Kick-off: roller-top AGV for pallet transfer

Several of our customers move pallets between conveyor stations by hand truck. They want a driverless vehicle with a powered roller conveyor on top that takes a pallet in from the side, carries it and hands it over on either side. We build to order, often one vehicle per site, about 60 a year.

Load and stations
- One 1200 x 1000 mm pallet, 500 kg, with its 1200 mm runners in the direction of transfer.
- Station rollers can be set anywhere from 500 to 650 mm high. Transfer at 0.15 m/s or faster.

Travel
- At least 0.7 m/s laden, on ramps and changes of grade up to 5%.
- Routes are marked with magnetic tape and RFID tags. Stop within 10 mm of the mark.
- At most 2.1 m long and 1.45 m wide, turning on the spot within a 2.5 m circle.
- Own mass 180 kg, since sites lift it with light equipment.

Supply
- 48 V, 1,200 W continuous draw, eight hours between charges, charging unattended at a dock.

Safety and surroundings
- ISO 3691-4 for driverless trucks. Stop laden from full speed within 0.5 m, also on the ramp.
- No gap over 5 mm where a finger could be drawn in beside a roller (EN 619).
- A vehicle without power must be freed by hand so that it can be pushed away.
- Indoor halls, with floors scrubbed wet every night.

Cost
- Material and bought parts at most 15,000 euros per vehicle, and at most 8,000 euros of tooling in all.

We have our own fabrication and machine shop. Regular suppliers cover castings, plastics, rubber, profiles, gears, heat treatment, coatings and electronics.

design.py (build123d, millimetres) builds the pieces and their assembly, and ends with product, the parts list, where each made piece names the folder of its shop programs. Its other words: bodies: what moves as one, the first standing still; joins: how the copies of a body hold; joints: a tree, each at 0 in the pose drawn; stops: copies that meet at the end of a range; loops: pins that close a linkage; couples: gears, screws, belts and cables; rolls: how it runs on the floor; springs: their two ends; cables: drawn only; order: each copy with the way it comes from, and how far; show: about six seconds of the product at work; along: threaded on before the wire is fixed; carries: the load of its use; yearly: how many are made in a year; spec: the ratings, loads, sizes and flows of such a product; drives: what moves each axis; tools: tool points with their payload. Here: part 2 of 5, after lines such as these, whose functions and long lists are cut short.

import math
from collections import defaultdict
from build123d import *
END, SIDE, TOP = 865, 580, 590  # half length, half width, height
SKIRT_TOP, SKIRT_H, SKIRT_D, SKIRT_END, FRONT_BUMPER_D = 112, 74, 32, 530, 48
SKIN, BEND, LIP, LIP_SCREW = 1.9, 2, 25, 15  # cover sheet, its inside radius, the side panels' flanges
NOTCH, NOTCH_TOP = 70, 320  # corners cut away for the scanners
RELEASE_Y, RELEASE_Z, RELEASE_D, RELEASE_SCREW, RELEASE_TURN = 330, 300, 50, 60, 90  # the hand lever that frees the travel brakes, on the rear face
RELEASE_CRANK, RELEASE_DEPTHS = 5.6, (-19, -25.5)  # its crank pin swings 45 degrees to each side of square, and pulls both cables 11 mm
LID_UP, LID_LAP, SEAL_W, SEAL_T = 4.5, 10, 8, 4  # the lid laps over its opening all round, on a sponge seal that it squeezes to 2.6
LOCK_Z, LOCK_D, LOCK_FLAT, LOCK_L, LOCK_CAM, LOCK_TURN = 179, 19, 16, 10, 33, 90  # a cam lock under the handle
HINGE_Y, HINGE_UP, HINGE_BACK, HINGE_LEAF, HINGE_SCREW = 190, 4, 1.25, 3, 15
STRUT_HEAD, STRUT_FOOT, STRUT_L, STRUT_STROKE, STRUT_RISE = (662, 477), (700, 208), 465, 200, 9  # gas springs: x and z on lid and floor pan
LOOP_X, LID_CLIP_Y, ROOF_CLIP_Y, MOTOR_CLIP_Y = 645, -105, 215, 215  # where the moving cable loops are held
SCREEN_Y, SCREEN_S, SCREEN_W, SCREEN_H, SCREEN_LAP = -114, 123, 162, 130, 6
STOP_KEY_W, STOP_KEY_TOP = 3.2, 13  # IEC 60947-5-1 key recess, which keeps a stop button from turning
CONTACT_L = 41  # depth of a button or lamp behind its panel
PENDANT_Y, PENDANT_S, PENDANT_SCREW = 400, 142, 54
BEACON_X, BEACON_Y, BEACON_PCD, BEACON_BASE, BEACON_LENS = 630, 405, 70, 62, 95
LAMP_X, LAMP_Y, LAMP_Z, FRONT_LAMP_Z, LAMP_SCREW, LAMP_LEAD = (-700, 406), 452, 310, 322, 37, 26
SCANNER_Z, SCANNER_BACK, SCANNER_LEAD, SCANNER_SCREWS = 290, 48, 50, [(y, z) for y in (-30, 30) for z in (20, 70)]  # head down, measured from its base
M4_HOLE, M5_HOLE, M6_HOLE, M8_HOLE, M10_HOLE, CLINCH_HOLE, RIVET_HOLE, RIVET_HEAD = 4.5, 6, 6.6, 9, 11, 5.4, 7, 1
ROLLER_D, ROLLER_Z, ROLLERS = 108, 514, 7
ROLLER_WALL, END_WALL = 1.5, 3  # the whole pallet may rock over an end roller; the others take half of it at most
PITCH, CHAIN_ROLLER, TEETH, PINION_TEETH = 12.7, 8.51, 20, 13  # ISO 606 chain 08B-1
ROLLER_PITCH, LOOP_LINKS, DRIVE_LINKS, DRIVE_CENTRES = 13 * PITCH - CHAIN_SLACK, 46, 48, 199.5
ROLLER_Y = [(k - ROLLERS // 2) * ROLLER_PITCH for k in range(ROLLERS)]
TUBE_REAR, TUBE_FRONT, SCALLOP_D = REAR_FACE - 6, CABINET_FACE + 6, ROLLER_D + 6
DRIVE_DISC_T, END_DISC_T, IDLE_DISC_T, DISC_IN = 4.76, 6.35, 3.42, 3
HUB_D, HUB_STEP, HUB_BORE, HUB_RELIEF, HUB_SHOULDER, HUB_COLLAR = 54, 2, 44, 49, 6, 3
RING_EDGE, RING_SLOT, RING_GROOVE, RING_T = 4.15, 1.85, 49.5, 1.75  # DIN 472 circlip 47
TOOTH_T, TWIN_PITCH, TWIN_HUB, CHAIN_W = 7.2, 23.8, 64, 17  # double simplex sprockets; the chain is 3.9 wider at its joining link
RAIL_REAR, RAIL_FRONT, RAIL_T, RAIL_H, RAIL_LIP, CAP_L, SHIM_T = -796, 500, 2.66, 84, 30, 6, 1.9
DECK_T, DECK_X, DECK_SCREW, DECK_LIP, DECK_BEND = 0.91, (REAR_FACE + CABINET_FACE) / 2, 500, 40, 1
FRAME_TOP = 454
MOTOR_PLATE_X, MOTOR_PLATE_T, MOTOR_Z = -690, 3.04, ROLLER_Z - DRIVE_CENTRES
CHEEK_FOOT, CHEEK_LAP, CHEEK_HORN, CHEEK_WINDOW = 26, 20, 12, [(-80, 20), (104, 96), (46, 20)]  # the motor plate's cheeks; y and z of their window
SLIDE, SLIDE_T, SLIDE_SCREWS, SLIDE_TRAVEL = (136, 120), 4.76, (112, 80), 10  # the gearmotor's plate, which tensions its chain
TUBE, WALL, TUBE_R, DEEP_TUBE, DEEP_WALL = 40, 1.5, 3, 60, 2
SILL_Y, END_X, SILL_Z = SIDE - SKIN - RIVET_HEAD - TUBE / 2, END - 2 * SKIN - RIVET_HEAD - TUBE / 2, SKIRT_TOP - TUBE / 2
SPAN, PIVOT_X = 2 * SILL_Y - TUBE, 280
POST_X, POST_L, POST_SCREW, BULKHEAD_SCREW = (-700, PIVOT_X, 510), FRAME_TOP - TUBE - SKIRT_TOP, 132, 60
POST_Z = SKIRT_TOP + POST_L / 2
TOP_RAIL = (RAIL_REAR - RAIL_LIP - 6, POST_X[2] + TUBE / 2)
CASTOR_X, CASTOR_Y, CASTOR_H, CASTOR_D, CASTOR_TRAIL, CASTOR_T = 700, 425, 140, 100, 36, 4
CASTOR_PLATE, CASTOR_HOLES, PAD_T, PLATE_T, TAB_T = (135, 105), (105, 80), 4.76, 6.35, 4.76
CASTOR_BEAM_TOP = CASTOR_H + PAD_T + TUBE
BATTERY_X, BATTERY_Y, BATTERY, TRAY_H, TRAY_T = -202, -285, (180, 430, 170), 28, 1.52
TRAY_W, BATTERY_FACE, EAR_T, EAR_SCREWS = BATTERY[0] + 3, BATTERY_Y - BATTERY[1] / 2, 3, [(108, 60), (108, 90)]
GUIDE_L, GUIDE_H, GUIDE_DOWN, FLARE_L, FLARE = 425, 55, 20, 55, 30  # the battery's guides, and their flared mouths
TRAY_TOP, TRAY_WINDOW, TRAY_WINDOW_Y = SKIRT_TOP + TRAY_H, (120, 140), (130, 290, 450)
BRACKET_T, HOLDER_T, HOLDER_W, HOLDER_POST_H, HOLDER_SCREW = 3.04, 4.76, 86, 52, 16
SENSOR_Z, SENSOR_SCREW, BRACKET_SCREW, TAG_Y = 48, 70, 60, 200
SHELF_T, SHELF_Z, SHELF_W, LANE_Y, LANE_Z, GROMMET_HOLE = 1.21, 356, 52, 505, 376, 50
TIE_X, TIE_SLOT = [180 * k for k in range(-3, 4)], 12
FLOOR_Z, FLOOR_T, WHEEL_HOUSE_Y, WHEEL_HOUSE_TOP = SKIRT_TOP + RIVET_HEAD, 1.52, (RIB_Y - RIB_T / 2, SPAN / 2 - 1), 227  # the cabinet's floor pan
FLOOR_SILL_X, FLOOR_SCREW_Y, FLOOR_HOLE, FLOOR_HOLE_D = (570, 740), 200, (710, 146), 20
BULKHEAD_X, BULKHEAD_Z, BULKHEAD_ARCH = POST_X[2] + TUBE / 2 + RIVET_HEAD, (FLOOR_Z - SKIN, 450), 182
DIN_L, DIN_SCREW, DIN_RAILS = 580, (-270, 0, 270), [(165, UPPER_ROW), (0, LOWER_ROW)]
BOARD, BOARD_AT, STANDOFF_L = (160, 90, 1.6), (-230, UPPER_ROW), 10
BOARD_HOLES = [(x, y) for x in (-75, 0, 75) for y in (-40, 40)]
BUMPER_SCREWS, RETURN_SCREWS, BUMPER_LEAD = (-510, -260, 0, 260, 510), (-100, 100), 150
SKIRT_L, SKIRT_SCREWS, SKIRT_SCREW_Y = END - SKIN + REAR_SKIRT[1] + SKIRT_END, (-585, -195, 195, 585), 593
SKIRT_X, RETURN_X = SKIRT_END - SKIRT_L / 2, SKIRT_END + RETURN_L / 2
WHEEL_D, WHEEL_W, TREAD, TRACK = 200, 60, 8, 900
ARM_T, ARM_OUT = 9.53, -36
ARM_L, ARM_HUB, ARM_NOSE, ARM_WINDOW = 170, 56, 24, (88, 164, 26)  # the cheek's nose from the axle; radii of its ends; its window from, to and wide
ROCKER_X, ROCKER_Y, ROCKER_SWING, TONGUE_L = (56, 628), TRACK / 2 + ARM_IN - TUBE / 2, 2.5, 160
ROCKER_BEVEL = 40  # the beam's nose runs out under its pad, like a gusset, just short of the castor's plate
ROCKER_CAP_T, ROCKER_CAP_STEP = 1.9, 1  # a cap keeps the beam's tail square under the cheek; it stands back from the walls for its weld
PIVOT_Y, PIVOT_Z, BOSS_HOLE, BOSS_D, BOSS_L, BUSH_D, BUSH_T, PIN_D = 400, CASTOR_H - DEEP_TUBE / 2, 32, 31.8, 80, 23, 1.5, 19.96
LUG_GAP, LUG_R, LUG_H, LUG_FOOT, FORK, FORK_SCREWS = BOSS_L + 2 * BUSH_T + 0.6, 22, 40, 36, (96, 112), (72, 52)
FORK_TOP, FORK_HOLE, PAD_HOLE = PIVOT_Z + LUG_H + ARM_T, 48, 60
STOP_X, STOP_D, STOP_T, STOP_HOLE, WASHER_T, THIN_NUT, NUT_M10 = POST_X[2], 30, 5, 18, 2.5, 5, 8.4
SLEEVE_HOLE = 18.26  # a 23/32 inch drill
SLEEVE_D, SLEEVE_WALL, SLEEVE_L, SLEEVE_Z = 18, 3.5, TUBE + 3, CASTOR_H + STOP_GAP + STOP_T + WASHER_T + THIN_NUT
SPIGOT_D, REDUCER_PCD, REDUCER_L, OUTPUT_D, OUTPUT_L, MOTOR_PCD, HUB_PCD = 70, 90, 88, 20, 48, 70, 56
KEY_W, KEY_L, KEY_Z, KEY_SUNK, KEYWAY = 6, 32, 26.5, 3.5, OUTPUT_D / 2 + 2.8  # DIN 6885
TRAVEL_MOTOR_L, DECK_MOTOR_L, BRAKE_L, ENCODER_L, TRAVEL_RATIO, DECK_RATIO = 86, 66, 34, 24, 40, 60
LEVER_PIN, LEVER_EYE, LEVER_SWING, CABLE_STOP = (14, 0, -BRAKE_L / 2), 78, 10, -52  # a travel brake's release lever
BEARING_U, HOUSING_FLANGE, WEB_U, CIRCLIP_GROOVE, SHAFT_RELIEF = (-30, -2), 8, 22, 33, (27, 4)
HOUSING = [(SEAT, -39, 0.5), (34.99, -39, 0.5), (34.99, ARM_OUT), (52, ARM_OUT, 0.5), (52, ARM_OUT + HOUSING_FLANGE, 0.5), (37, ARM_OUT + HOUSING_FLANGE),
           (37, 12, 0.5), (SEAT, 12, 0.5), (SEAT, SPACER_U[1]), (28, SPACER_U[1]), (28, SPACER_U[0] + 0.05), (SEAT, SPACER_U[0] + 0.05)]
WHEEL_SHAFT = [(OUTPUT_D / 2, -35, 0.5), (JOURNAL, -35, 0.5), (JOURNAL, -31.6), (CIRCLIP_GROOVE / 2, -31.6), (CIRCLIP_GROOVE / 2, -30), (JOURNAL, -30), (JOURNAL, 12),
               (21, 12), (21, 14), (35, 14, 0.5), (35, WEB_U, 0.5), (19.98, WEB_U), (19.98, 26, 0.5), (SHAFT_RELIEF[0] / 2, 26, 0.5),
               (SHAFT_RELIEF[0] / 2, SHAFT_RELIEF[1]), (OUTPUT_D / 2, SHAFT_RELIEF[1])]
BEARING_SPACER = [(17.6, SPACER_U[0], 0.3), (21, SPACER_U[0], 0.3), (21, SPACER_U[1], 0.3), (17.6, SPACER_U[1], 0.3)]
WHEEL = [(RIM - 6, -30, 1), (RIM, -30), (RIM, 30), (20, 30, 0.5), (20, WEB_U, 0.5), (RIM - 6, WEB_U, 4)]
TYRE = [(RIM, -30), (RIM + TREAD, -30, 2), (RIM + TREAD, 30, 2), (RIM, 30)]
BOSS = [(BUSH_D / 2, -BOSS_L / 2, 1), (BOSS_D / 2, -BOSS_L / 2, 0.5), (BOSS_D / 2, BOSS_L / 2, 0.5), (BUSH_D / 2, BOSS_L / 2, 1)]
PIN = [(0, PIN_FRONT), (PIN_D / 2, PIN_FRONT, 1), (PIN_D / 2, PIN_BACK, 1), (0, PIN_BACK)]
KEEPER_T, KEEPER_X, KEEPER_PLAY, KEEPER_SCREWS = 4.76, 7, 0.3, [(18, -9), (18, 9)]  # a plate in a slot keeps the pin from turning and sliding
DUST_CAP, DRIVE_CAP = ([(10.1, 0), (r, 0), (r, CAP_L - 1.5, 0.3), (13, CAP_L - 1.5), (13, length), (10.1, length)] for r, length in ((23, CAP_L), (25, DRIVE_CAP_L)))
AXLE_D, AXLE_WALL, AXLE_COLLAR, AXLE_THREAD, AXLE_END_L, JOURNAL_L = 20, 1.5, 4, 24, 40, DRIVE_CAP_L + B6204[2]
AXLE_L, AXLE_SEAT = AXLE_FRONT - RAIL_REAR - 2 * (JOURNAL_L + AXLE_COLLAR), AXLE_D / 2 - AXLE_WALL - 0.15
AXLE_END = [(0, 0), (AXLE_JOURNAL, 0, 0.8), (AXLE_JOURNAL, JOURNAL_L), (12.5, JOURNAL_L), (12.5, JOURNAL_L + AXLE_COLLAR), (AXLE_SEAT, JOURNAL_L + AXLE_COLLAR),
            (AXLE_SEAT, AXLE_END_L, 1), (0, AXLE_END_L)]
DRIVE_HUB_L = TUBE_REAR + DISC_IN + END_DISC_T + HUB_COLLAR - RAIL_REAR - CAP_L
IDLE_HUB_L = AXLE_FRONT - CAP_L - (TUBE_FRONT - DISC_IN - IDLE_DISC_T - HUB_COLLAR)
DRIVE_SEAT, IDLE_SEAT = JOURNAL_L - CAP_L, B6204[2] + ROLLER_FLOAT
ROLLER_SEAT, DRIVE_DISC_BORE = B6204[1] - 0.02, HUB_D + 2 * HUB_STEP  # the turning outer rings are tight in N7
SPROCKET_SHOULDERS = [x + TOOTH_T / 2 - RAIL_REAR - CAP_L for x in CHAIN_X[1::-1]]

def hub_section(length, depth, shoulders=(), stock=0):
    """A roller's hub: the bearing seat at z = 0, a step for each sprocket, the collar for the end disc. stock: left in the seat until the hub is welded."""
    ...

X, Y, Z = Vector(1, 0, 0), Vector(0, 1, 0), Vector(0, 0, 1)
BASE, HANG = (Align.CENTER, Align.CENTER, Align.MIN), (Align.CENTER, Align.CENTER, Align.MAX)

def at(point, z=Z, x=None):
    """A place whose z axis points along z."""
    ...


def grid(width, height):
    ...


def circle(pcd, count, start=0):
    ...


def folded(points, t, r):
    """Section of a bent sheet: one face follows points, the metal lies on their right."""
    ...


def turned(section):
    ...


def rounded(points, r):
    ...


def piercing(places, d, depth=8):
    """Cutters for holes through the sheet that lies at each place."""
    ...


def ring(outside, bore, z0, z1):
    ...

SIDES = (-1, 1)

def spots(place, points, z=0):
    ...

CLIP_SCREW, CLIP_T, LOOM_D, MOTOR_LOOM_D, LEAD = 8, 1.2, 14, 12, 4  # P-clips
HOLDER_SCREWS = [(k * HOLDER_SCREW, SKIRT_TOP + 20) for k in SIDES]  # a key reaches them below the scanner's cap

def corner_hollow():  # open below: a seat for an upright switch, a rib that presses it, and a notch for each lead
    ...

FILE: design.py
def make_bumper_corner():
    with BuildPart() as corner:
        revolve(turned([(0, 0), (SKIRT_D, 0), (SKIRT_D, SKIRT_H, 2), (0, SKIRT_H)]), Axis.Z, 90)
        add(corner_hollow(), mode=Mode.SUBTRACT)
    return corner.part


# ---------------------------------------------------------------- welded frame
def on_tube(x, face, size=TUBE):
    return at(X * x + face * (size / 2), face)


def end_member_holes(end):
    """The member lies along its own x, with -y looking out of the vehicle."""
    holes = [on_tube(y, -Y) for y in BUMPER_SCREWS] + [on_tube(k * BRACKET_SCREW, Y) for k in SIDES]
    if end > 0:
        holes += [on_tube(k * FLOOR_SCREW_Y, Z) for k in SIDES] + [on_tube(TAG_Y + k * BRACKET_SCREW, Y) for k in SIDES]
    return holes


def sill_holes(side):
    return [on_tube(RETURN_X + x, Y * side) for x in RETURN_SCREWS] + [on_tube(x, Z) for x in FLOOR_SILL_X]


END_PLACES = {end: at((end * END_X, 0, SILL_Z), Z, Y * end) for end in SIDES}
POST_HOLES = [on_tube(k * POST_SCREW, face) for k in SIDES for face in (Y, -Y)]
TUBES = {  # length, holes
    "Right sill": (2 * END_X + TUBE, sill_holes(-1)),
    "Left sill": (2 * END_X + TUBE, sill_holes(1)),
    "Rear member": (SPAN, end_member_holes(-1)),
    "Front member": (SPAN, end_member_holes(1)),
    "Pivot beam": (SPAN, [on_tube(k * (MOTOR_CLIP_Y + MOTOR_LOOM_D / 2 + CLIP_SCREW), Z, DEEP_TUBE) for k in SIDES]),
    "Castor beam": (SPAN, [on_tube(RELEASE_Y - RELEASE_CRANK + MOTOR_LOOM_D / 2 + CLIP_SCREW, Z)]),
    "Stop beam": (SPAN, []),
    "Post": (POST_L, POST_HOLES),
    "Front post": (POST_L, POST_HOLES + [on_tube(k * BULKHEAD_SCREW, Z) for k in SIDES]),
    "Top rail": (TOP_RAIL[1] - TOP_RAIL[0], [on_tube(DECK_X + x - sum(TOP_RAIL) / 2, Z) for x in (-DECK_SCREW, 0, DECK_SCREW)]),
}


def tube_section(height=TUBE, wall=WALL):
    with BuildSketch(Plane.YZ) as section:
        RectangleRounded(TUBE, height, TUBE_R)
        RectangleRounded(TUBE - 2 * wall, height - 2 * wall, TUBE_R - wall, mode=Mode.SUBTRACT)
    return section.sketch


def make_tube(name, height=TUBE, wall=WALL):
    length, holes = TUBES[name]
    with BuildPart() as tube:
        extrude(tube_section(height, wall), amount=length / 2, both=True)
        if holes:
            add(piercing(holes, RIVET_HOLE), mode=Mode.SUBTRACT)
    return tube.part


def make_pivot_beam():
    return make_tube("Pivot beam", DEEP_TUBE, DEEP_WALL)


def make_stop_beam():
    with BuildPart() as beam:
        add(make_tube("Stop beam"))
        with Locations((-ROCKER_Y, 0), (ROCKER_Y, 0)):
            Hole(SLEEVE_HOLE / 2)
    return beam.part


def make_roller_rail():
    with BuildPart() as rail:
        extrude(Plane.XZ * folded([(RAIL_LIP, 0), (0, 0), (0, RAIL_H), (RAIL_LIP, RAIL_H)], RAIL_T, 3), amount=SILL_Y + 15, both=True)
        add(piercing([at((0, y, ROLLER_Z - FRAME_TOP), X) for y in ROLLER_Y], 10.5), mode=Mode.SUBTRACT)
    return rail.part


def make_castor_pad():
    with BuildPart() as pad:
        with BuildSketch():
            RectangleRounded(*CASTOR_PLATE, 10)
            Circle(PAD_HOLE / 2, mode=Mode.SUBTRACT)
            with Locations(*grid(*CASTOR_HOLES)):
                Circle(M10_HOLE / 2, mode=Mode.SUBTRACT)  # castor plate, holes 105 x 80
        extrude(amount=PAD_T)
    return pad.part


def fork_plate(t, hole):
    with BuildPart() as plate:
        with BuildSketch():
            RectangleRounded(*FORK, 8)
            Circle(FORK_HOLE / 2, mode=Mode.SUBTRACT)
            with Locations(*grid(*FORK_SCREWS)):
                Circle(hole / 2, mode=Mode.SUBTRACT)
        extrude(amount=t)
    return plate.part


def make_pivot_pad():
    return fork_plate(PAD_T, M8_HOLE)


def make_skirt_tab():
    with BuildPart() as tab:
        with BuildSketch():
            with Locations((0, SILL_Y + TUBE / 2 - SKIRT_SCREW_Y)):
                Rectangle(36, 26, align=(Align.CENTER, Align.MIN))
            fillet(vertices().group_by(Axis.Y)[-1], 5)
            Circle(2.5, mode=Mode.SUBTRACT)  # M5
        extrude(amount=TAB_T)
    return tab.part


def make_battery_tray():
    half = TRAY_W / 2
    with BuildPart() as tray:
        extrude(Plane.XZ * folded([(-half, -TRAY_H), (-half, 0), (half, 0), (half, -TRAY_H)], TRAY_T, BEND), amount=SILL_Y + 10, both=True)
        with BuildSketch(), Locations(*[(0, k * y) for y in TRAY_WINDOW_Y for k in SIDES]):  # the battery slides on the two ledges beside these
            RectangleRounded(*TRAY_WINDOW, 20)
        extrude(amount=-TRAY_T, mode=Mode.SUBTRACT)
    return tray.part


def make_battery_guide():
    mouth = (FLARE_L * math.sin(math.radians(FLARE)), -FLARE_L * math.cos(math.radians(FLARE)))
    with BuildPart() as guide:
        extrude(folded([mouth, (0, 0), (0, GUIDE_L)], SKIN, 4), amount=GUIDE_H / 2, both=True)
    return guide.part


def make_battery_lug():
    x, top = EAR_SCREWS[1]
    with BuildPart() as lug:
        with BuildSketch():
            Polygon((TRAY_W / 2 + SKIN, -GUIDE_DOWN), (x, -GUIDE_DOWN), (x + 14, 30), (x + 14, top + 14), (TRAY_W / 2 + SKIN, top + 14), align=None)
            fillet(vertices().group_by(Axis.Y)[-1], 5)
            with Locations(*EAR_SCREWS):
                Circle(3, mode=Mode.SUBTRACT)  # M6
        extrude(amount=-PLATE_T)
    return lug.part


def make_battery_clip():
    with BuildPart() as clip:
        extrude(Plane.YZ * folded([(30, 0), (0, 0), (0, 16), (-22, 16)], TRAY_T, BEND), amount=70, both=True)
    return clip.part


def make_motor_plate():
    """Stands on the castor beam; its two cheeks reach up to the rear roller rail, so that pallet and chain move pinion and roller together."""
    foot, top, half = CASTOR_BEAM_TOP - MOTOR_Z, SLIDE[1] / 2 + SLIDE_TRAVEL / 2, SLIDE[0] / 2 + 7
    web, seat = MOTOR_PLATE_X - RAIL_REAR, FRAME_TOP - MOTOR_Z  # the rail's corner
    cheek = [(foot, -10), (foot, CHEEK_FOOT), (seat - CHEEK_LAP, web + RAIL_LIP), (seat, web + RAIL_LIP), (seat, web), (seat + CHEEK_LAP, web),
             (seat + CHEEK_LAP, web - CHEEK_HORN), (seat, web - CHEEK_HORN), (top, CHEEK_HORN), (top, -10)]
    with BuildPart() as plate:
        extrude(Plane.XZ * folded([(-half, web + RAIL_LIP), (-half, 0), (half, 0), (half, web + RAIL_LIP)], MOTOR_PLATE_T, 4), amount=seat + CHEEK_LAP, both=True)
        with BuildSketch(Plane.YZ):
            Polygon(*cheek, align=None)
            add(rounded(CHEEK_WINDOW, 6), mode=Mode.SUBTRACT)
        extrude(amount=half + MOTOR_PLATE_T, both=True, mode=Mode.INTERSECT)
        with BuildSketch():
            RectangleRounded(86, 86 + SLIDE_TRAVEL, 6)  # the gearmotor goes through
            with Locations(*grid(*SLIDE_SCREWS)):
                Circle(4)
        extrude(amount=-MOTOR_PLATE_T, mode=Mode.SUBTRACT)
    return plate.part


def make_motor_slide():
    with BuildPart() as slide:
        with BuildSketch():
            RectangleRounded(*SLIDE, 6)
            Circle(SPIGOT_D / 2 + 0.15, mode=Mode.SUBTRACT)
            with Locations(*circle(REDUCER_PCD, 4, 45)):
                Circle(M6_HOLE / 2, mode=Mode.SUBTRACT)
            with Locations(*grid(*SLIDE_SCREWS)):
                SlotCenterToCenter(SLIDE_TRAVEL, M6_HOLE, rotation=90, mode=Mode.SUBTRACT)
        extrude(amount=SLIDE_T)
    return slide.part


def make_scanner_post():
    """Across a corner of the frame; its wings stand on sill and end member."""
    half, wing = 31, 18
    with BuildPart() as post:
        section = folded([(-HOLDER_T - wing, half + wing), (-HOLDER_T, half), (-HOLDER_T, -half), (-HOLDER_T - wing, -half - wing)], BRACKET_T, 4)
        extrude(Plane.XY.offset(SKIRT_TOP) * section, amount=HOLDER_POST_H, dir=Z)
        add(piercing([at((-HOLDER_T, y, z), X) for y, z in HOLDER_SCREWS], 8), mode=Mode.SUBTRACT)
    return post.part


def make_scanner_holder():
    roof, floor, half, toe = NOTCH_TOP - 1, SKIRT_TOP + 0.5, HOLDER_W / 2, SCANNER_BACK - 6
    with BuildPart() as holder:
        extrude(Plane.XZ * folded([(30, roof - HOLDER_T), (0, roof - HOLDER_T), (0, floor + HOLDER_T), (toe, floor + HOLDER_T)], HOLDER_T, 6), amount=half, both=True)
        with BuildSketch(Plane.XY.offset(roof)):  # roof and floor of the niche follow the body's corner
            for k in SIDES:
                Polygon((SCANNER_BACK - half + 3, k * half), (SCANNER_BACK, k * half), (SCANNER_BACK, k * 3), align=None)
        extrude(amount=-roof, mode=Mode.SUBTRACT)
        with BuildSketch(Plane.YZ):
            with Locations(*[(y, SCANNER_Z - z) for y, z in SCANNER_SCREWS]):  # slots to level the scanner
                SlotCenterToCenter(3, M5_HOLE, rotation=90)
            with Locations(*HOLDER_SCREWS):
                Circle(M6_HOLE / 2)
            with Locations((0, SCANNER_Z - SCANNER_LEAD)):
                Circle(9)
        extrude(amount=-HOLDER_T, mode=Mode.SUBTRACT)
    return holder.part


def make_sensor_bracket():
    drop = SILL_Z - SENSOR_Z
    with BuildPart() as bracket:
        with BuildSketch():
            with Locations((0, -drop / 2 + 2)):
                RectangleRounded(2 * SENSOR_SCREW + 24, drop + 28, 6)
            with Locations((0, -drop / 2 + 6)):
                RectangleRounded(80, 30, 8, mode=Mode.SUBTRACT)
            with Locations((-BRACKET_SCREW, 0), (BRACKET_SCREW, 0)):
                SlotCenterToCenter(8, M5_HOLE, rotation=90, mode=Mode.SUBTRACT)
            with Locations((-SENSOR_SCREW, -drop), (SENSOR_SCREW, -drop)):
                Circle(M4_HOLE / 2, mode=Mode.SUBTRACT)
        extrude(amount=BRACKET_T)
    return bracket.part


SHELF_X, SHELF_L = (POST_X[0] + POST_X[2]) / 2, POST_X[2] - POST_X[0] + 24


def make_cable_shelf():
    screw = POST_Z + POST_SCREW - SHELF_Z
    holes = {round(k * (x - SHELF_X), 2) for x in POST_X for k in SIDES}  # drilled for either side
    with BuildPart() as shelf:
        extrude(Plane.YZ * folded([(0, screw + 12), (0, 0), (-SHELF_W, 0)], SHELF_T, BEND), amount=SHELF_L / 2, both=True)
        add(piercing([at((x, 0, screw), Y) for x in sorted(holes)], M5_HOLE), mode=Mode.SUBTRACT)
        with BuildSketch(), Locations(*[(x, -TIE_SLOT) for x in TIE_X]):  # for cable ties
            SlotOverall(12, 4)
        extrude(amount=SHELF_T, mode=Mode.SUBTRACT)
    return shelf.part


def on_bulkhead(y, z, out=0):
    return at((BULKHEAD_X + SKIN + out, y, z), X)


BULKHEAD_SCREWS = [on_bulkhead(side * SILL_Y, POST_Z + k * BULKHEAD_SCREW) for side in SIDES for k in SIDES]
DIN_SCREWS = [on_bulkhead(y + along, z) for y, z in DIN_RAILS for along in DIN_SCREW]
STANDOFFS = spots(on_bulkhead(*BOARD_AT), BOARD_HOLES)
GROMMETS = [on_bulkhead(side * LANE_Y, LANE_Z) for side in SIDES]
FLOOR = Pos(0, 0, FLOOR_Z + FLOOR_T)
FLOOR_BACK_SCREWS = [(BULKHEAD_X + 15, k * FLOOR_SCREW_Y) for k in SIDES]
FLOOR_SCREWS = [(x, k * SILL_Y) for x in FLOOR_SILL_X for k in SIDES] + [(END_X, k * FLOOR_SCREW_Y) for k in SIDES]
FLOOR_GROMMETS = spots(FLOOR, [(FLOOR_HOLE[0], k * FLOOR_HOLE[1]) for k in SIDES])


def make_bulkhead():
    x, (z0, z1) = BULKHEAD_X, BULKHEAD_Z
    with BuildPart() as bulkhead:
        extrude(Plane.XZ * folded([(x + 26, z0), (x, z0), (x, z1), (x + 18, z1)], SKIN, BEND), amount=SILL_Y + 13, both=True)
        with Locations(*[(x, k * (WHEEL_HOUSE_Y[0] - 2.5 + SIDE / 2), BULKHEAD_ARCH) for k in SIDES]):  # the rockers pass below
            Box(80, SIDE, BULKHEAD_ARCH, align=HANG, mode=Mode.SUBTRACT)
        add(piercing(spots(FLOOR, FLOOR_BACK_SCREWS), CLINCH_HOLE), mode=Mode.SUBTRACT)
        add(piercing(BULKHEAD_SCREWS, M5_HOLE) + piercing(DIN_SCREWS, CLINCH_HOLE) + piercing(STANDOFFS, 4.2) + piercing(GROMMETS, GROMMET_HOLE), mode=Mode.SUBTRACT)
    return bulkhead.part


def make_floor_pan():
    """Shuts the cabinet from below, with a wheel house over each front castor."""
    (inner, outer), low, back, front = WHEEL_HOUSE_Y, FLOOR_Z + FLOOR_T, BULKHEAD_X + SKIN + BEND, END_X + TUBE / 2 - 1
    half = [(inner, low), (inner, WHEEL_HOUSE_TOP), (outer, WHEEL_HOUSE_TOP), (outer, low), (SILL_Y + 15, low)]
    with BuildPart() as pan:
        extrude(Plane.YZ.offset(back) * folded([(-y, z) for y, z in half[::-1]] + half, FLOOR_T, BEND), amount=front - back, dir=X)
        with BuildSketch():  # round the front scanner's post and holder
            Polygon((770, outer - 8), (836, outer - 8), (END, outer + 828 - END), (END, SIDE), (770, SIDE), align=None)
        extrude(amount=TOP, mode=Mode.SUBTRACT)
        add(piercing(spots(FLOOR, FLOOR_SCREWS), M5_HOLE) + piercing(spots(FLOOR, FLOOR_BACK_SCREWS), M4_HOLE), mode=Mode.SUBTRACT)
        add(piercing(FLOOR_GROMMETS, FLOOR_HOLE_D) + piercing([at((STRUT_FOOT[0], k * inner, STRUT_FOOT[1]), Y) for k in SIDES], M6_HOLE), mode=Mode.SUBTRACT)
    return pan.part


def make_controller_board():
    with BuildPart() as board:
        with BuildSketch():
            Rectangle(*BOARD[:2])
            with Locations(*BOARD_HOLES):
                Circle(1.6, mode=Mode.SUBTRACT)
        extrude(amount=BOARD[2])
    return board.part


# ---------------------------------------------------------------- travel drive
def lathe_part(section, holes=(), d=0):
    with BuildPart() as part:
        revolve(turned(section), Axis.Z)
        if holes:
            with Locations(*holes):
                Hole(d / 2)
    return part.part


def make_swing_arm():
    """The rocker's cheek, which carries the wheel's hub and its gearmotor."""
    nose, (start, end, wide) = Vector(ARM_L, PIVOT_Z - WHEEL_D / 2), ARM_WINDOW
    lean = math.degrees(math.acos((ARM_HUB - ARM_NOSE) / nose.length))
    up, down = (nose.normalized().rotate(Axis.Z, k * lean) for k in (1, -1))
    with BuildPart() as arm:
        with BuildSketch():
            Circle(ARM_HUB)
            Polygon(down * ARM_HUB, nose + down * ARM_NOSE, nose + up * ARM_NOSE, up * ARM_HUB, align=None)  # tangent flanks
            with Locations(nose):
                Circle(ARM_NOSE)
            SlotCenterPoint(nose.normalized() * (start + end) / 2, nose.normalized() * end, wide, mode=Mode.SUBTRACT)
            Circle(SPIGOT_D / 2, mode=Mode.SUBTRACT)
            with Locations(*circle(REDUCER_PCD, 4, 45)):
                Circle(M6_HOLE / 2, mode=Mode.SUBTRACT)
        extrude(amount=ARM_T / 2, both=True)
    return arm.part


def make_rocker_beam():
    """About the pivot."""
    back, front = (x - PIVOT_X for x in ROCKER_X)
    with BuildPart() as beam:
        extrude(Pos(back, 0) * tube_section(DEEP_TUBE, DEEP_WALL), amount=front - back, dir=X)
        split(bisect_by=Plane((front, 0, DEEP_TUBE / 2), z_dir=X.rotate(Axis.Y, ROCKER_BEVEL)), keep=Keep.BOTTOM)
        with Locations(at((0, 0, 0), Y)):
            Hole(BOSS_HOLE / 2)
        with Locations((STOP_X - PIVOT_X, 0)):
            Hole(STOP_HOLE / 2)
    return beam.part


def make_rocker_cap():
    with BuildPart() as cap:
        with BuildSketch():
            RectangleRounded(TUBE - 2 * ROCKER_CAP_STEP, DEEP_TUBE - 2 * ROCKER_CAP_STEP, TUBE_R - ROCKER_CAP_STEP)
        extrude(amount=ROCKER_CAP_T)
    return cap.part


def make_rocker_pad():
    """A front castor's seat, with a tongue that lies on the rocker's beam."""
    (x, y), beam, half = (size / 2 for size in CASTOR_PLATE), ROCKER_Y - CASTOR_Y, TUBE / 2 + 6
    with BuildPart() as pad:
        with BuildSketch():
            add(rounded([(x, -y), (x, y), (-x, y), (-TONGUE_L, beam + half), (-TONGUE_L, beam - half), (-x, beam - half)], 10))
            Circle(PAD_HOLE / 2, mode=Mode.SUBTRACT)
            with Locations(*grid(*CASTOR_HOLES)):
                Circle(M10_HOLE / 2, mode=Mode.SUBTRACT)  # castor plate, holes 105 x 80
        extrude(amount=ARM_T / 2, both=True)
    return pad.part


def make_fork_plate():
    return fork_plate(ARM_T, 8)  # M8


def make_pivot_lug():
    with BuildPart() as lug:
        with BuildSketch():
            Circle(LUG_R)
            Polygon((0, -LUG_R), (LUG_H, -LUG_FOOT), (LUG_H, LUG_FOOT), (0, LUG_R), align=None)
            Circle(10, mode=Mode.SUBTRACT)
            with Locations(*KEEPER_SCREWS):
                Circle(2.5, mode=Mode.SUBTRACT)  # M5
        extrude(amount=PLATE_T / 2, both=True)
    return lug.part


def make_pivot_boss():
    return lathe_part(BOSS)


def make_pivot_pin():
    with BuildPart() as pin:
        revolve(turned(PIN), Axis.Z)
        with BuildSketch(Plane.XZ), Locations((KEEPER_X, KEEPER_T / 2)):
            RectangleRounded(PIN_D, KEEPER_T + 2 * KEEPER_PLAY, 0.76, align=(Align.MIN, Align.CENTER))
        extrude(amount=PIN_D, both=True, mode=Mode.SUBTRACT)
    return pin.part


def make_pin_keeper():
    with BuildPart() as keeper:
        with BuildSketch():
            with Locations((KEEPER_X + KEEPER_PLAY, 0)):
                RectangleRounded(19, 34, 3, align=(Align.MIN, Align.CENTER))
            with Locations(*KEEPER_SCREWS):
                Circle(M5_HOLE / 2, mode=Mode.SUBTRACT)
        extrude(amount=KEEPER_T)
    return keeper.part


def make_bearing_housing():
    return lathe_part(HOUSING, circle(REDUCER_PCD, 4, 45), M6_HOLE)


def make_wheel_shaft():
    with BuildPart() as shaft:
        add(lathe_part(WHEEL_SHAFT, circle(HUB_PCD, 6), 6))
        with Locations((0, 0, SHAFT_RELIEF[1])):
            Box(KEYWAY, KEY_W, OUTPUT_L, align=(Align.MIN, Align.CENTER, Align.MAX), mode=Mode.SUBTRACT)
    return shaft.part


def make_wheel():
    return lathe_part(WHEEL, circle(HUB_PCD, 6), M6_HOLE)


def make_tyre():
    return lathe_part(TYRE)


def make_bearing_spacer():
    return lathe_part(BEARING_SPACER)


def make_beam_sleeve():  # takes the guide bolt's clamping force off the stop beam's walls
    return ring(SLEEVE_D, SLEEVE_D - 2 * SLEEVE_WALL, 0, SLEEVE_L)


def make_stop_pad():
    return ring(STOP_D, 9.5, 0, STOP_T)  # tight on the guide bolt


# ---------------------------------------------------------------- rollers and chains
def make_roller_tube(wall=ROLLER_WALL):
    return ring(ROLLER_D, ROLLER_D - 2 * wall, 0, TUBE_FRONT - TUBE_REAR)


def make_end_roller_tube():
    return make_roller_tube(END_WALL)


def roller_disc(t, bore, wall):
    return ring(ROLLER_D - 2 * wall - 0.4, bore + 0.3, 0, t)


def make_drive_disc():
    return roller_disc(DRIVE_DISC_T, DRIVE_DISC_BORE, ROLLER_WALL)


def make_idle_disc():
    return roller_disc(IDLE_DISC_T, HUB_D, ROLLER_WALL)


def make_end_drive_disc():
    return roller_disc(END_DISC_T, DRIVE_DISC_BORE, END_WALL)


def make_end_idle_disc():
    return roller_disc(IDLE_DISC_T, HUB_D, END_WALL)


def make_drive_hub():
    return lathe_part(hub_section(DRIVE_HUB_L, DRIVE_SEAT, SPROCKET_SHOULDERS))


def make_idle_hub():
    return lathe_part(hub_section(IDLE_HUB_L, IDLE_SEAT))


def make_dust_cap():
    return lathe_part(DUST_CAP)


def make_drive_cap():
    return lathe_part(DRIVE_CAP)


def make_axle_tube():
    return ring(AXLE_D, AXLE_D - 2 * AXLE_WALL, 0, AXLE_L)


def make_axle_end():
    with BuildPart() as end:
        revolve(turned(AXLE_END), Axis.Z)
        Cylinder(5, AXLE_THREAD, align=BASE, mode=Mode.SUBTRACT)  # M10
    return end.part


def make_axle_shim():  # cut from the gauge that the welded rails call for, and slid in from above
    with BuildPart() as shim:
        with BuildSketch():
            with Locations((0, 6)):
                RectangleRounded(30, 42, 4)
            with Locations((0, -10)):
                SlotCenterToCenter(20, M10_HOLE, rotation=90, mode=Mode.SUBTRACT)
        extrude(amount=SHIM_T)
    return shim.part


def pitch_radius(teeth):
    return PITCH / 2 / math.sin(math.pi / teeth)


def sprocket_outline(teeth):
    """ISO 606 teeth with straight flanks; a gap points along x."""
    seat, r, wrap = 0.515 * CHAIN_ROLLER, pitch_radius(teeth), math.radians(62 - 45 / teeth)
    with BuildSketch() as gap:
        with BuildLine():
            edge = (r - seat * math.cos(wrap), seat * math.sin(wrap))
            tip = (edge[0] + 7 * math.sin(wrap), edge[1] + 7 * math.cos(wrap) * 0.9)
            ThreePointArc(edge, (r - seat, 0), (edge[0], -edge[1]))
            Polyline(edge, tip, (tip[0], -tip[1]), (edge[0], -edge[1]))
        make_face()
    with BuildSketch() as outline:
        Circle(r + 0.18 * PITCH)
        with PolarLocations(0, teeth):
            add(gap.sketch, mode=Mode.SUBTRACT)
    return outline.sketch

def tooth_row(teeth):
    """Teeth that taper toward their tips, to lead the chain's plates."""
    r, half = pitch_radius(teeth), TOOTH_T / 2
    with BuildPart() as row:
        extrude(sprocket_outline(teeth), amount=half, both=True)
        revolve(turned([(0, -half), (r - 3, -half), (r + 3, 1.3 - half), (r + 3, half - 1.3), (r - 3, half), (0, half)]), Axis.Z, mode=Mode.INTERSECT)
    return row.part


def make_roller_sprocket():  # bought, double simplex
    with BuildPart() as sprocket:
        with Locations((0, 0, -TWIN_PITCH / 2), (0, 0, TWIN_PITCH / 2)):
            add(tooth_row(TEETH))
        Cylinder(TWIN_HUB / 2, TWIN_PITCH)
        Hole(HUB_D / 2 + 0.025)
    return sprocket.part


def make_driven_sprocket():  # bought, on the middle roller
    with BuildPart() as sprocket:
        add(tooth_row(TEETH))
        Hole((HUB_D + HUB_STEP) / 2 + 0.025)
    return sprocket.part


def chain_pins(n1, n2, centres, links):
    """Pin centres, clockwise from where the chain leaves the first sprocket; the second lies along x."""
    r1, r2 = pitch_radius(n1), pitch_radius(n2)
    a = math.degrees(math.asin((r1 - r2) / centres))
    wrap = n2 * (0.5 - a / 180)
    run = (links - wrap - n1 * (0.5 + a / 180)) / 2
    first, second = (lambda turn: (Y * r1).rotate(Axis.Z, -turn)), (lambda turn: X * centres + (Y * r2).rotate(Axis.Z, -turn))
    pins = []
    for s in range(links):
        if s < run:
            pins.append(first(a) + (second(a) - first(a)) * (s / run))
        elif s < run + wrap:
            pins.append(second(a + (s - run) * 360 / n2))
        elif s < 2 * run + wrap:
            pins.append(second(180 - a) + (first(180 - a) - second(180 - a)) * ((s - run - wrap) / run))
        else:
            pins.append(first(180 - a + (s - 2 * run - wrap) * 360 / n1))
    return pins


LOOP_PINS, DRIVE_PINS = chain_pins(TEETH, TEETH, ROLLER_PITCH, LOOP_LINKS), chain_pins(TEETH, PINION_TEETH, DRIVE_CENTRES, DRIVE_LINKS)


def make_chain(pins):
    """Bought: rollers between two rows of waisted plates."""
    edges = [[], []]
    for a, b, c in zip(pins[-1:] + pins, pins, pins[1:] + pins):
        for edge, k in zip(edges, SIDES):
            edge += [b + (c - a).normalized().cross(Z) * (k * 5.9), (b + c) / 2 + (c - b).normalized().cross(Z) * (k * 4.4)]
    with BuildPart() as chain:
        with BuildSketch(Plane.XY.offset(3.9), Plane.XY.offset(-CHAIN_W / 2)):
            Polygon(*edges[0], align=None)
            Polygon(*edges[1], align=None, mode=Mode.SUBTRACT)
        extrude(amount=CHAIN_W / 2 - 3.9)
        with Locations(*pins):
            Cylinder(CHAIN_ROLLER / 2, 7.8)
    return chain.part


def make_pinion():
    """Bought: 08B-1, 13 teeth, bore 20 with keyway and set screw."""
    with BuildPart() as pinion:
        add(tooth_row(PINION_TEETH))
        Cylinder(18.5, 18.4, align=HANG)
        Hole(OUTPUT_D / 2)
        Box(KEYWAY, KEY_W, 60, align=(Align.MIN, Align.CENTER, Align.CENTER), mode=Mode.SUBTRACT)
        with Locations(at((0, 0, -11), Y)):
            Cylinder(2.5, 20, align=BASE, mode=Mode.SUBTRACT)
    return pinion.part


# ---------------------------------------------------------------- bought: gearmotors, with the output along z and the sockets toward y
HUB_SCREW = at((11, 3.5, -74), Y)


def make_reducer_housing():
    with BuildPart() as housing:
        with BuildSketch():
            RectangleRounded(80, 80, 6)
            with Locations(*circle(REDUCER_PCD, 4, 45)):
                Circle(3, mode=Mode.SUBTRACT)
        extrude(amount=-10)
        with BuildSketch(Plane.XY.offset(-REDUCER_L)):
            RectangleRounded(60, 60, 4)
        extrude(amount=26)
        revolve(turned([(0, 4), (34.99, 4, 0.5), (34.99, 0), (32, 0), (32, -62), (0, -62)]), Axis.Z)
        revolve(turned([(0, 4), (20, 4), (20, -20), (26, -20), (26, -58), (17, -58), (17, 3.5 - REDUCER_L), (25, 3.5 - REDUCER_L), (25, -REDUCER_L), (0, -REDUCER_L)]), Axis.Z, mode=Mode.SUBTRACT)
        with Locations(*[(x, y, -REDUCER_L) for x, y in circle(MOTOR_PCD, 4, 45)]):
            Cylinder(2, 12, align=BASE, mode=Mode.SUBTRACT)
        with Locations(HUB_SCREW):  # the key reaches the hub's screw through here
            Cylinder(4, 30, align=BASE, mode=Mode.SUBTRACT)
    return housing.part


def make_reducer_output():
    with BuildPart() as output:
        revolve(turned([(0, OUTPUT_L), (OUTPUT_D / 2, OUTPUT_L, 0.5), (OUTPUT_D / 2, 4.5), (19.97, 4.5), (19.97, -20.1), (25, -20.1), (25, -38), (0, -38)]), Axis.Z)
        with BuildSketch(Plane.YZ.offset(OUTPUT_D / 2 - KEY_SUNK)), Locations((0, KEY_Z)):
            SlotOverall(KEY_L, KEY_W - 0.02, rotation=90)  # P9
        extrude(amount=4, mode=Mode.SUBTRACT)
    return output.part


def make_reducer_input():
    with BuildPart() as hub:
        revolve(turned([(0, -38.2), (25, -38.2), (25, -57.9), (16.97, -57.9), (16.97, -84), (7, -84), (7, -57), (0, -57)]), Axis.Z)
        with Locations((0, 0, -84)):  # the slit of the clamping hub
            Box(18, 1.5, 18, align=(Align.MIN, Align.CENTER, Align.MIN), mode=Mode.SUBTRACT)
        with Locations(HUB_SCREW):
            Cylinder(3.75, 15, align=BASE, mode=Mode.SUBTRACT)
            Cylinder(M4_HOLE / 2, 3.5, align=HANG, mode=Mode.SUBTRACT)
            Cylinder(2, 22, align=HANG, mode=Mode.SUBTRACT)
    return hub.part


def make_key():
    with BuildPart() as key:
        with BuildSketch():
            SlotOverall(KEY_L, KEY_W)
        extrude(amount=KEY_W)
    return key.part


def motor_section():
    with BuildSketch() as section:
        Rectangle(60, 60)
        with Locations(*grid(60, 60)):
            RectangleRounded(20, 20, 4, mode=Mode.SUBTRACT)
    return section.sketch


def make_motor_housing(length):
    with BuildPart() as housing:
        with BuildSketch():
            RectangleRounded(60, 60, 4)
            with Locations(*circle(MOTOR_PCD, 4, 45)):
                Circle(M4_HOLE / 2, mode=Mode.SUBTRACT)
        extrude(amount=-7)
        extrude(motor_section(), amount=-length)
        Cylinder(24.99, 3, align=BASE)
        with Locations((0, 36, 20 - length)):  # power socket
            Box(22, 12, 18)
        revolve(turned([(0, 3), (7.53, 3), (7.53, -12), (26, -12), (26, 8 - length), (5.03, 8 - length), (5.03, -length), (0, -length)]), Axis.Z, mode=Mode.SUBTRACT)
    return housing.part


def make_motor_stator(length):
    return ring(52, 31, 12 - length, -16)


def make_motor_rotor(length):
    tail = -length - BRAKE_L - 12
    return lathe_part([(0, 30), (7, 30, 0.5), (7, 3), (7.5, 3), (7.5, -12.1), (10, -12.1), (10, -16), (15, -16), (15, 12 - length), (8, 12 - length),
                       (8, 8.1 - length), (5, 8.1 - length), (5, tail), (0, tail)])


def make_motor_brake():
    with BuildPart() as brake:
        extrude(motor_section(), amount=-BRAKE_L)
        with Locations((0, 34, -BRAKE_L / 2)):
            Box(14, 8, 14)
        Hole(5.2)
    return brake.part


def make_travel_brake():
    """With the pins of its release lever, and a stop for the lever and for the sheath of its Bowden cable."""
    with BuildPart() as brake:
        add(make_motor_brake())
        for k in SIDES:
            with Locations(at(Vector(LEVER_PIN) + Y * (30 * k), Y * k)):
                Cylinder(2.5, 4, align=BASE)
        with BuildSketch(Plane.XZ):
            Polygon((30, -25.8), (30, CABLE_STOP), (LEVER_EYE + 8, CABLE_STOP), (LEVER_EYE + 8, CABLE_STOP + 3), (36, CABLE_STOP + 3), (36, -25.8), align=None)
        extrude(amount=7, both=True)
        with Locations((LEVER_EYE, 0)):
            Hole(2.75)
    return brake.part


def make_brake_lever():
    with BuildPart() as lever:
        with BuildSketch(Plane.XY.offset(LEVER_PIN[2])):
            with Locations((9, 0)):
                Rectangle(27, 66, align=(Align.MIN, Align.CENTER))
                Rectangle(LEVER_EYE - 2, 10, align=(Align.MIN, Align.CENTER))
                Rectangle(24, 60.4, align=(Align.MIN, Align.CENTER), mode=Mode.SUBTRACT)
        extrude(amount=5, both=True)
        with Locations(at(LEVER_PIN, Y)):
            Hole(2.55)
    return lever.part


def make_release_housing():
    with BuildPart() as housing:
        with BuildSketch():
            RectangleRounded(RELEASE_SCREW + 16, RELEASE_SCREW + 16, 8)
            with Locations(*grid(RELEASE_SCREW, RELEASE_SCREW)):
                Circle(M4_HOLE / 2, mode=Mode.SUBTRACT)
        extrude(amount=4)
        Cylinder(RELEASE_D / 2, 36, align=HANG)
        with Locations((-7, -19, 4), (19, 7, 4)):  # end stops
            Cylinder(3, 8, align=BASE)
        revolve(turned([(0, 4), (6.05, 4), (6.05, -12), (20.1, -12), (20.1, -30), (0, -30)]), Axis.Z, mode=Mode.SUBTRACT)
        with Locations((-RELEASE_CRANK, RELEASE_D / 2, sum(RELEASE_DEPTHS) / 2)):  # for the two cables
            Box(7, 16, 13, mode=Mode.SUBTRACT)
    return housing.part


def make_release_handle():
    with BuildPart() as handle:
        revolve(turned([(0, 30), (14, 30, 2), (14, 4.1), (6, 4.1), (6, -12.1), (20, -12.1), (20, -15), (0, -15)]), Axis.Z)
        with Locations((-RELEASE_CRANK, RELEASE_CRANK - 3, -15)):
            Cylinder(3, 14, align=HANG)
        with Locations((0, 0, 4.1)):
            Box(8, 23, 8, align=(Align.CENTER, Align.MAX, Align.MIN))
        with BuildSketch(Plane.XY.offset(18)), Locations((0, 55)):
            SlotOverall(110, 16, rotation=90)
        extrude(amount=10)
    return handle.part


def make_motor_encoder():
    with BuildPart() as encoder:
        revolve(turned([(5.2, 0), (28, 0), (28, -ENCODER_L, 3), (0, -ENCODER_L), (0, -14), (5.2, -14)]), Axis.Z)
        with Locations((0, 32, -ENCODER_L / 2 + 1)):
            Box(18, 12, 16)
    return encoder.part


def ball_track(size, play=0):
    r, middle = size[3] / 2 + play, size[2] / 2
    return [(r, middle - 3 - play), (r + 4, middle - 3 - play), (r + 4, middle + 3 + play), (r, middle + 3 + play)]


def make_inner_ring(size):
    return lathe_part([(size[0] / 2, size[2]), (size[0] / 2, 0), (size[3] / 2, 0), *ball_track(size), (size[3] / 2, size[2])])


def make_outer_ring(size):
    bore = size[3] / 2 + 0.05
    return lathe_part([(bore, 0), (size[1] / 2, 0, 0.3), (size[1] / 2, size[2], 0.3), (bore, size[2]), *ball_track(size, 0.05)[::-1]])


def make_bush():
    return lathe_part([(10, BUSH_T), (15, BUSH_T), (15, 0), (BUSH_D / 2, 0), (BUSH_D / 2, -15, 0.5), (10, -15)])


def make_circlip(groove, t, width):
    with BuildPart() as clip:
        with BuildSketch():
            with Locations((0, 0.2 * width)):
                Circle(groove / 2 + 0.8 * width)
            with Locations((-4, -groove / 2 - 1.5), (4, -groove / 2 - 1.5)):
                Circle(2.4)
                Circle(1, mode=Mode.SUBTRACT)
            Circle(groove / 2, mode=Mode.SUBTRACT)
            Rectangle(4, groove, align=(Align.CENTER, Align.MAX), mode=Mode.SUBTRACT)
        extrude(amount=t)
    return clip.part


def make_bore_circlip():
    outer = RING_GROOVE / 2
    with BuildPart() as clip:
        with BuildSketch():
            Circle(outer)
            with Locations((0, -0.9)):
                Circle(outer - 3.5, mode=Mode.SUBTRACT)
            with Locations((-6.5, 3.9 - outer), (6.5, 3.9 - outer)):  # lugs for the pliers
                Circle(2.8)
                Circle(1.25, mode=Mode.SUBTRACT)
            Rectangle(7.3, RING_GROOVE, align=(Align.CENTER, Align.MAX), mode=Mode.SUBTRACT)
        extrude(amount=RING_T)
    return clip.part


# ---------------------------------------------------------------- bought: castors and battery
CASTOR_AXLE = Vector(-CASTOR_TRAIL, 0, CASTOR_D / 2 - CASTOR_H)


def make_castor_plate():
    with BuildPart() as plate:
        with BuildSketch():
            RectangleRounded(*CASTOR_PLATE, 10)
            with Locations(*grid(*CASTOR_HOLES)):
                Circle(M10_HOLE / 2, mode=Mode.SUBTRACT)
        extrude(amount=-CASTOR_T)
        revolve(turned([(0, -4), (30, -4), (36, -11), (8, -11), (8, -22.1), (12, -22.1), (10, -26), (0, -26)]), Axis.Z)  # race and king pin
    return plate.part


def make_castor_fork():
    with BuildPart() as fork:
        extrude(Plane.YZ * folded([(-27, -110), (-27, -18), (27, -18), (27, -110)], CASTOR_T, 4), amount=80, both=True)
        side = rounded([(-38, -10), (38, -10), (38, -34), (-26, -106), (-54, -106)], 8)
        extrude(Plane.XZ * side, amount=40, both=True, mode=Mode.INTERSECT)
        revolve(turned([(0, -11.1), (37, -11.1), (39, -18), (0, -18)]), Axis.Z)
        Hole(8.05)
        with Locations(at(CASTOR_AXLE, Y)):
            Cylinder(6, 54)
        for k in SIDES:
            with BuildSketch(Plane(at(CASTOR_AXLE + Y * (27 * k), Y * k))):
                RegularPolygon(9, 6, major_radius=False)
            extrude(amount=6)
    return fork.part


def make_castor_wheel():
    r = CASTOR_D / 2
    half = [(6.05, 22.8), (14, 22.8), (14, 10), (r - 14, 10), (r - 12, 20), (r, 20, 3)]
    return lathe_part(half + [(p[0], -p[1], *p[2:]) for p in half[::-1]])


BATTERY_PLUGS = {"plus": (-40, 130), "minus": (-15, 130), "data": (28, 130)}


def make_battery():
    width, length, height = BATTERY
    with BuildPart() as battery:
        Box(width, length, height, align=BASE)
        fillet(battery.edges().filter_by(Axis.Z), 6)
        with BuildSketch(Plane.XZ.offset(length / 2)):  # the ear that is screwed to the frame from the hatch
            with Locations((width / 2 - 4, sum(z for _, z in EAR_SCREWS) / 2)):
                RectangleRounded(70, 56, 5)
            with Locations(*EAR_SCREWS):
                Circle(3.5, mode=Mode.SUBTRACT)
        extrude(amount=EAR_T)
        with BuildSketch(Plane.YZ), Locations((length / 2, 0)):  # the ramped toe that goes under the clip
            Polygon((0, 0), (26, 0), (26, 10), (13, 15.5), (0, 15.5), align=None)
        extrude(amount=70, both=True)
        with Locations(*[at((x, -length / 2, z), -Y) for x, z in BATTERY_PLUGS.values()]):
            Cylinder(10, 16, align=BASE)
        with Locations((0, -length / 2, 75)):  # grip
            Box(80, 26, 12, align=(Align.CENTER, Align.MAX, Align.CENTER))
            Box(62, 18, 12, align=(Align.CENTER, Align.MAX, Align.CENTER), mode=Mode.SUBTRACT)
    return battery.part


# ---------------------------------------------------------------- bought: what is screwed to the covers, standing on z = 0
def tapped(points, d, depth):
    return [Solid.make_cylinder(d / 2, depth, Plane((x, y, 0))) for x, y in points]


def make_scanner_body():
    with BuildPart() as body:
        with BuildSketch() as plan:
            Rectangle(105, 102, align=(Align.MIN, Align.CENTER))
            fillet(plan.vertices().group_by(Axis.X)[-1], 20)
            fillet(plan.vertices().group_by(Axis.X)[0], 7)
        extrude(amount=95)
        chamfer(body.edges().group_by(Axis.Z)[-1], 4)
        with Locations((0, 0, 90)):  # the column behind the window
            Box(12, 60, 50, align=(Align.MIN, Align.CENTER, Align.MIN))
        add([at((0, y, z), X) * hole for y, z in SCANNER_SCREWS for hole in tapped([(0, 0)], 5, 10)], mode=Mode.SUBTRACT)
    return body.part


def make_scanner_window():
    return lathe_part([(0, 0), (38, 0), (38, 6), (32, 8), (45, 45), (0, 45)])


def make_scanner_cap():
    with BuildPart() as cap:
        with BuildSketch():
            with Locations((58, 0)):
                Circle(48)
            Rectangle(58, 96, align=(Align.MIN, Align.CENTER))
        extrude(amount=7)
        chamfer(cap.edges().group_by(Axis.Z)[-1], 3)
    return cap.part


def make_beacon_base():
    with BuildPart() as base:
        revolve(turned([(0, 0), (46, 0), (46, BEACON_BASE), (0, BEACON_BASE)]), Axis.Z)
        add(tapped(circle(BEACON_PCD, 3), 4, 10), mode=Mode.SUBTRACT)
    return base.part


def make_beacon_lens():
    with BuildPart() as lens:
        Cylinder(47.5, BEACON_LENS, align=BASE)
        fillet(lens.edges().group_by(Axis.Z)[-1], 8)
        Cylinder(44, BEACON_LENS - 6, align=BASE, mode=Mode.SUBTRACT)
    return lens.part


def make_lamp():
    with BuildPart() as lamp:
        extrude(Plane.YZ * rounded([(-22.5, 0), (22.5, 0), (12, 24), (-12, 24)], 1.5), amount=45, both=True)
        add(tapped([(-LAMP_SCREW, 0), (LAMP_SCREW, 0)], 4, 10), mode=Mode.SUBTRACT)
    return lamp.part


def make_stop_body():
    with BuildPart() as body:
        revolve(turned([(0, -13), (11, -13), (11, 0), (14.75, 0), (14.75, 11, 1), (10, 11), (10, 25), (0, 25)]), Axis.Z)
        Box(STOP_KEY_W - 0.3, STOP_KEY_TOP - 0.3, 1.6, align=(Align.CENTER, Align.MIN, Align.MAX))  # the key
    return body.part


def make_stop_head():
    with BuildPart() as head:
        revolve(turned([(0, 25), (16, 25), (20, 29), (20, 39), (0, 39)]), Axis.Z)
        fillet(head.edges().group_by(Axis.Z)[-1], 6)
    return head.part


def make_pilot_lamp():
    with BuildPart() as lamp:
        revolve(turned([(0, -SKIN - CONTACT_L), (10, -SKIN - CONTACT_L), (10, -13), (11, -13), (11, 0), (14.5, 0), (14.5, 4), (12.5, 4), (12.5, 14), (0, 14)]), Axis.Z)
        fillet(lamp.edges().group_by(Axis.Z)[-1], 5)
    return lamp.part


def make_push_button():
    return lathe_part([(0, -13), (11, -13), (11, 0), (14.75, 0), (14.75, 11, 1), (11.5, 11), (11.5, 15, 1), (0, 15)])


def make_flush_button():
    return lathe_part([(0, -13), (11, -13), (11, 0), (12.5, 0), (12.5, 3, 1), (9, 3), (9, 6, 0.5), (0, 6)])


def make_selector():
    with BuildPart() as selector:
        revolve(turned([(0, -13), (11, -13), (11, 0), (14.75, 0), (14.75, 11, 1), (0, 11)]), Axis.Z)
        with BuildSketch(Plane.XY.offset(11)):
            SlotOverall(27, 7, rotation=90)
        extrude(amount=15)
    return selector.part


def make_contact_block(width=20, shift=0):
    """A fixing ring has three slots, 10 wide; a stop button's double contact takes the one that lies away from the chains."""
    with BuildPart() as block:
        Cylinder(14.5, 14, align=BASE)
        Cylinder(11, 14, align=BASE, mode=Mode.SUBTRACT)
        with Locations((shift, 0, 14)):
            Box(width, 34, CONTACT_L - 14, align=BASE)
        with Locations((shift, -11, CONTACT_L), (shift, 11, CONTACT_L)):  # terminal screws
            Cylinder(3, 6, mode=Mode.SUBTRACT)
    return block.part


def make_screen():
    with BuildPart() as screen:
        with BuildSketch():
            RectangleRounded(SCREEN_W, SCREEN_H, 3)
        extrude(amount=4)
        with Locations((0, 0, 4)):
            Box(SCREEN_W - 20, SCREEN_H - 22, 1, mode=Mode.SUBTRACT)
        with BuildSketch():
            RectangleRounded(SCREEN_W - 2 * SCREEN_LAP, SCREEN_H - 2 * SCREEN_LAP, 2)
        extrude(amount=-36)
    return screen.part


def make_screen_clamp():
    with BuildPart() as clamp:
        with BuildSketch():
            RectangleRounded(SCREEN_W + 2, SCREEN_H + 2, 4)
            RectangleRounded(SCREEN_W - 2 * SCREEN_LAP, SCREEN_H - 2 * SCREEN_LAP, 2, mode=Mode.SUBTRACT)
        extrude(amount=12)
    return clamp.part


def make_pendant():
    with BuildPart() as pendant:
        with BuildSketch():
            RectangleRounded(46, 168, 8)
        extrude(amount=10)
        with BuildSketch(), Locations((0, 64)):
            RectangleRounded(72, 42, 5)
        extrude(amount=20)
        add(tapped([(0, -PENDANT_SCREW), (0, PENDANT_SCREW)], 4, 9), mode=Mode.SUBTRACT)
    return pendant.part


def hinge_leaf(leaf):
    """About y; the fixed leaf (-1) has the outer knuckles and the pin, and is cranked down from the lid to the roof."""
    drop = LID_UP * (leaf < 0)
    with BuildPart() as hinge:
        with BuildSketch(Plane.XY.offset(-HINGE_UP - drop)):
            with Locations((leaf * 14.2, 0)):
                RectangleRounded(20, 50, 2)
            with Locations((leaf * HINGE_SCREW, -HINGE_SCREW), (leaf * HINGE_SCREW, HINGE_SCREW)):
                Circle(M4_HOLE / 2, mode=Mode.SUBTRACT)
        extrude(amount=HINGE_LEAF)
        for y, width in [(0, 19.8)] if leaf > 0 else [(-16, 12), (16, 12)]:
            with Locations(at((0, y, 0), Y)):
                Cylinder(HINGE_UP - 0.1, width)
            with Locations((leaf * 3, y, 0.5 - HINGE_UP - drop)):
                Box(6, width, HINGE_LEAF - 0.5 + drop, align=BASE)
        with Locations(at((0, 0, 0), Y)):
            Cylinder(2.03 if leaf > 0 else 2, 44, mode=Mode.SUBTRACT if leaf > 0 else Mode.ADD)
    return hinge.part


def ball_socket():  # of a gas spring 6/15; its shank points along x
    with BuildPart() as socket:
        with Locations((0, 0, STRUT_RISE - 2.4)):
            Cylinder(6.5, 8, align=BASE)
        with Locations(at((5, 0, STRUT_RISE), X)):
            Cylinder(4, 11, align=BASE)
        with Locations((0, 0, STRUT_RISE)):
            Sphere(4.1, mode=Mode.SUBTRACT)
    return socket.part


def make_strut_tube():
    end = STRUT_STROKE + 46
    with BuildPart() as tube:
        add(ball_socket())
        with Locations(at((0, 0, STRUT_RISE), X)):
            add(lathe_part([(0, 16), (7.5, 16, 2), (7.5, end, 1), (3.1, end), (3.1, 22), (0, 22)]))
    return tube.part


def make_strut_rod():
    with BuildPart() as rod:
        add(ball_socket())
        with Locations(at((16, 0, STRUT_RISE), X)):
            Cylinder(3, STRUT_L - STRUT_STROKE - 40, align=BASE)
    return rod.part


def make_ball_stud():
    with BuildPart() as stud:
        with BuildSketch():
            RegularPolygon(4.5, 6, major_radius=False)
        extrude(amount=3)
        Cylinder(2.2, STRUT_RISE, align=BASE)
        Cylinder(3, 12.5, align=HANG)
        with Locations((0, 0, STRUT_RISE)):
            Sphere(4)
    return stud.part


def lock_section(play=0):
    with BuildSketch() as section:
        Circle((LOCK_D + play) / 2)
        Rectangle(2 * LOCK_D, LOCK_FLAT + play, mode=Mode.INTERSECT)
    return section.sketch


def make_lock_barrel():
    with BuildPart() as barrel:
        extrude(lock_section(), amount=-LOCK_L)
        revolve(turned([(0, 0), (11.5, 0), (11.5, 2.5, 1), (0, 2.5)]), Axis.Z)
        Hole(6.55)
    return barrel.part
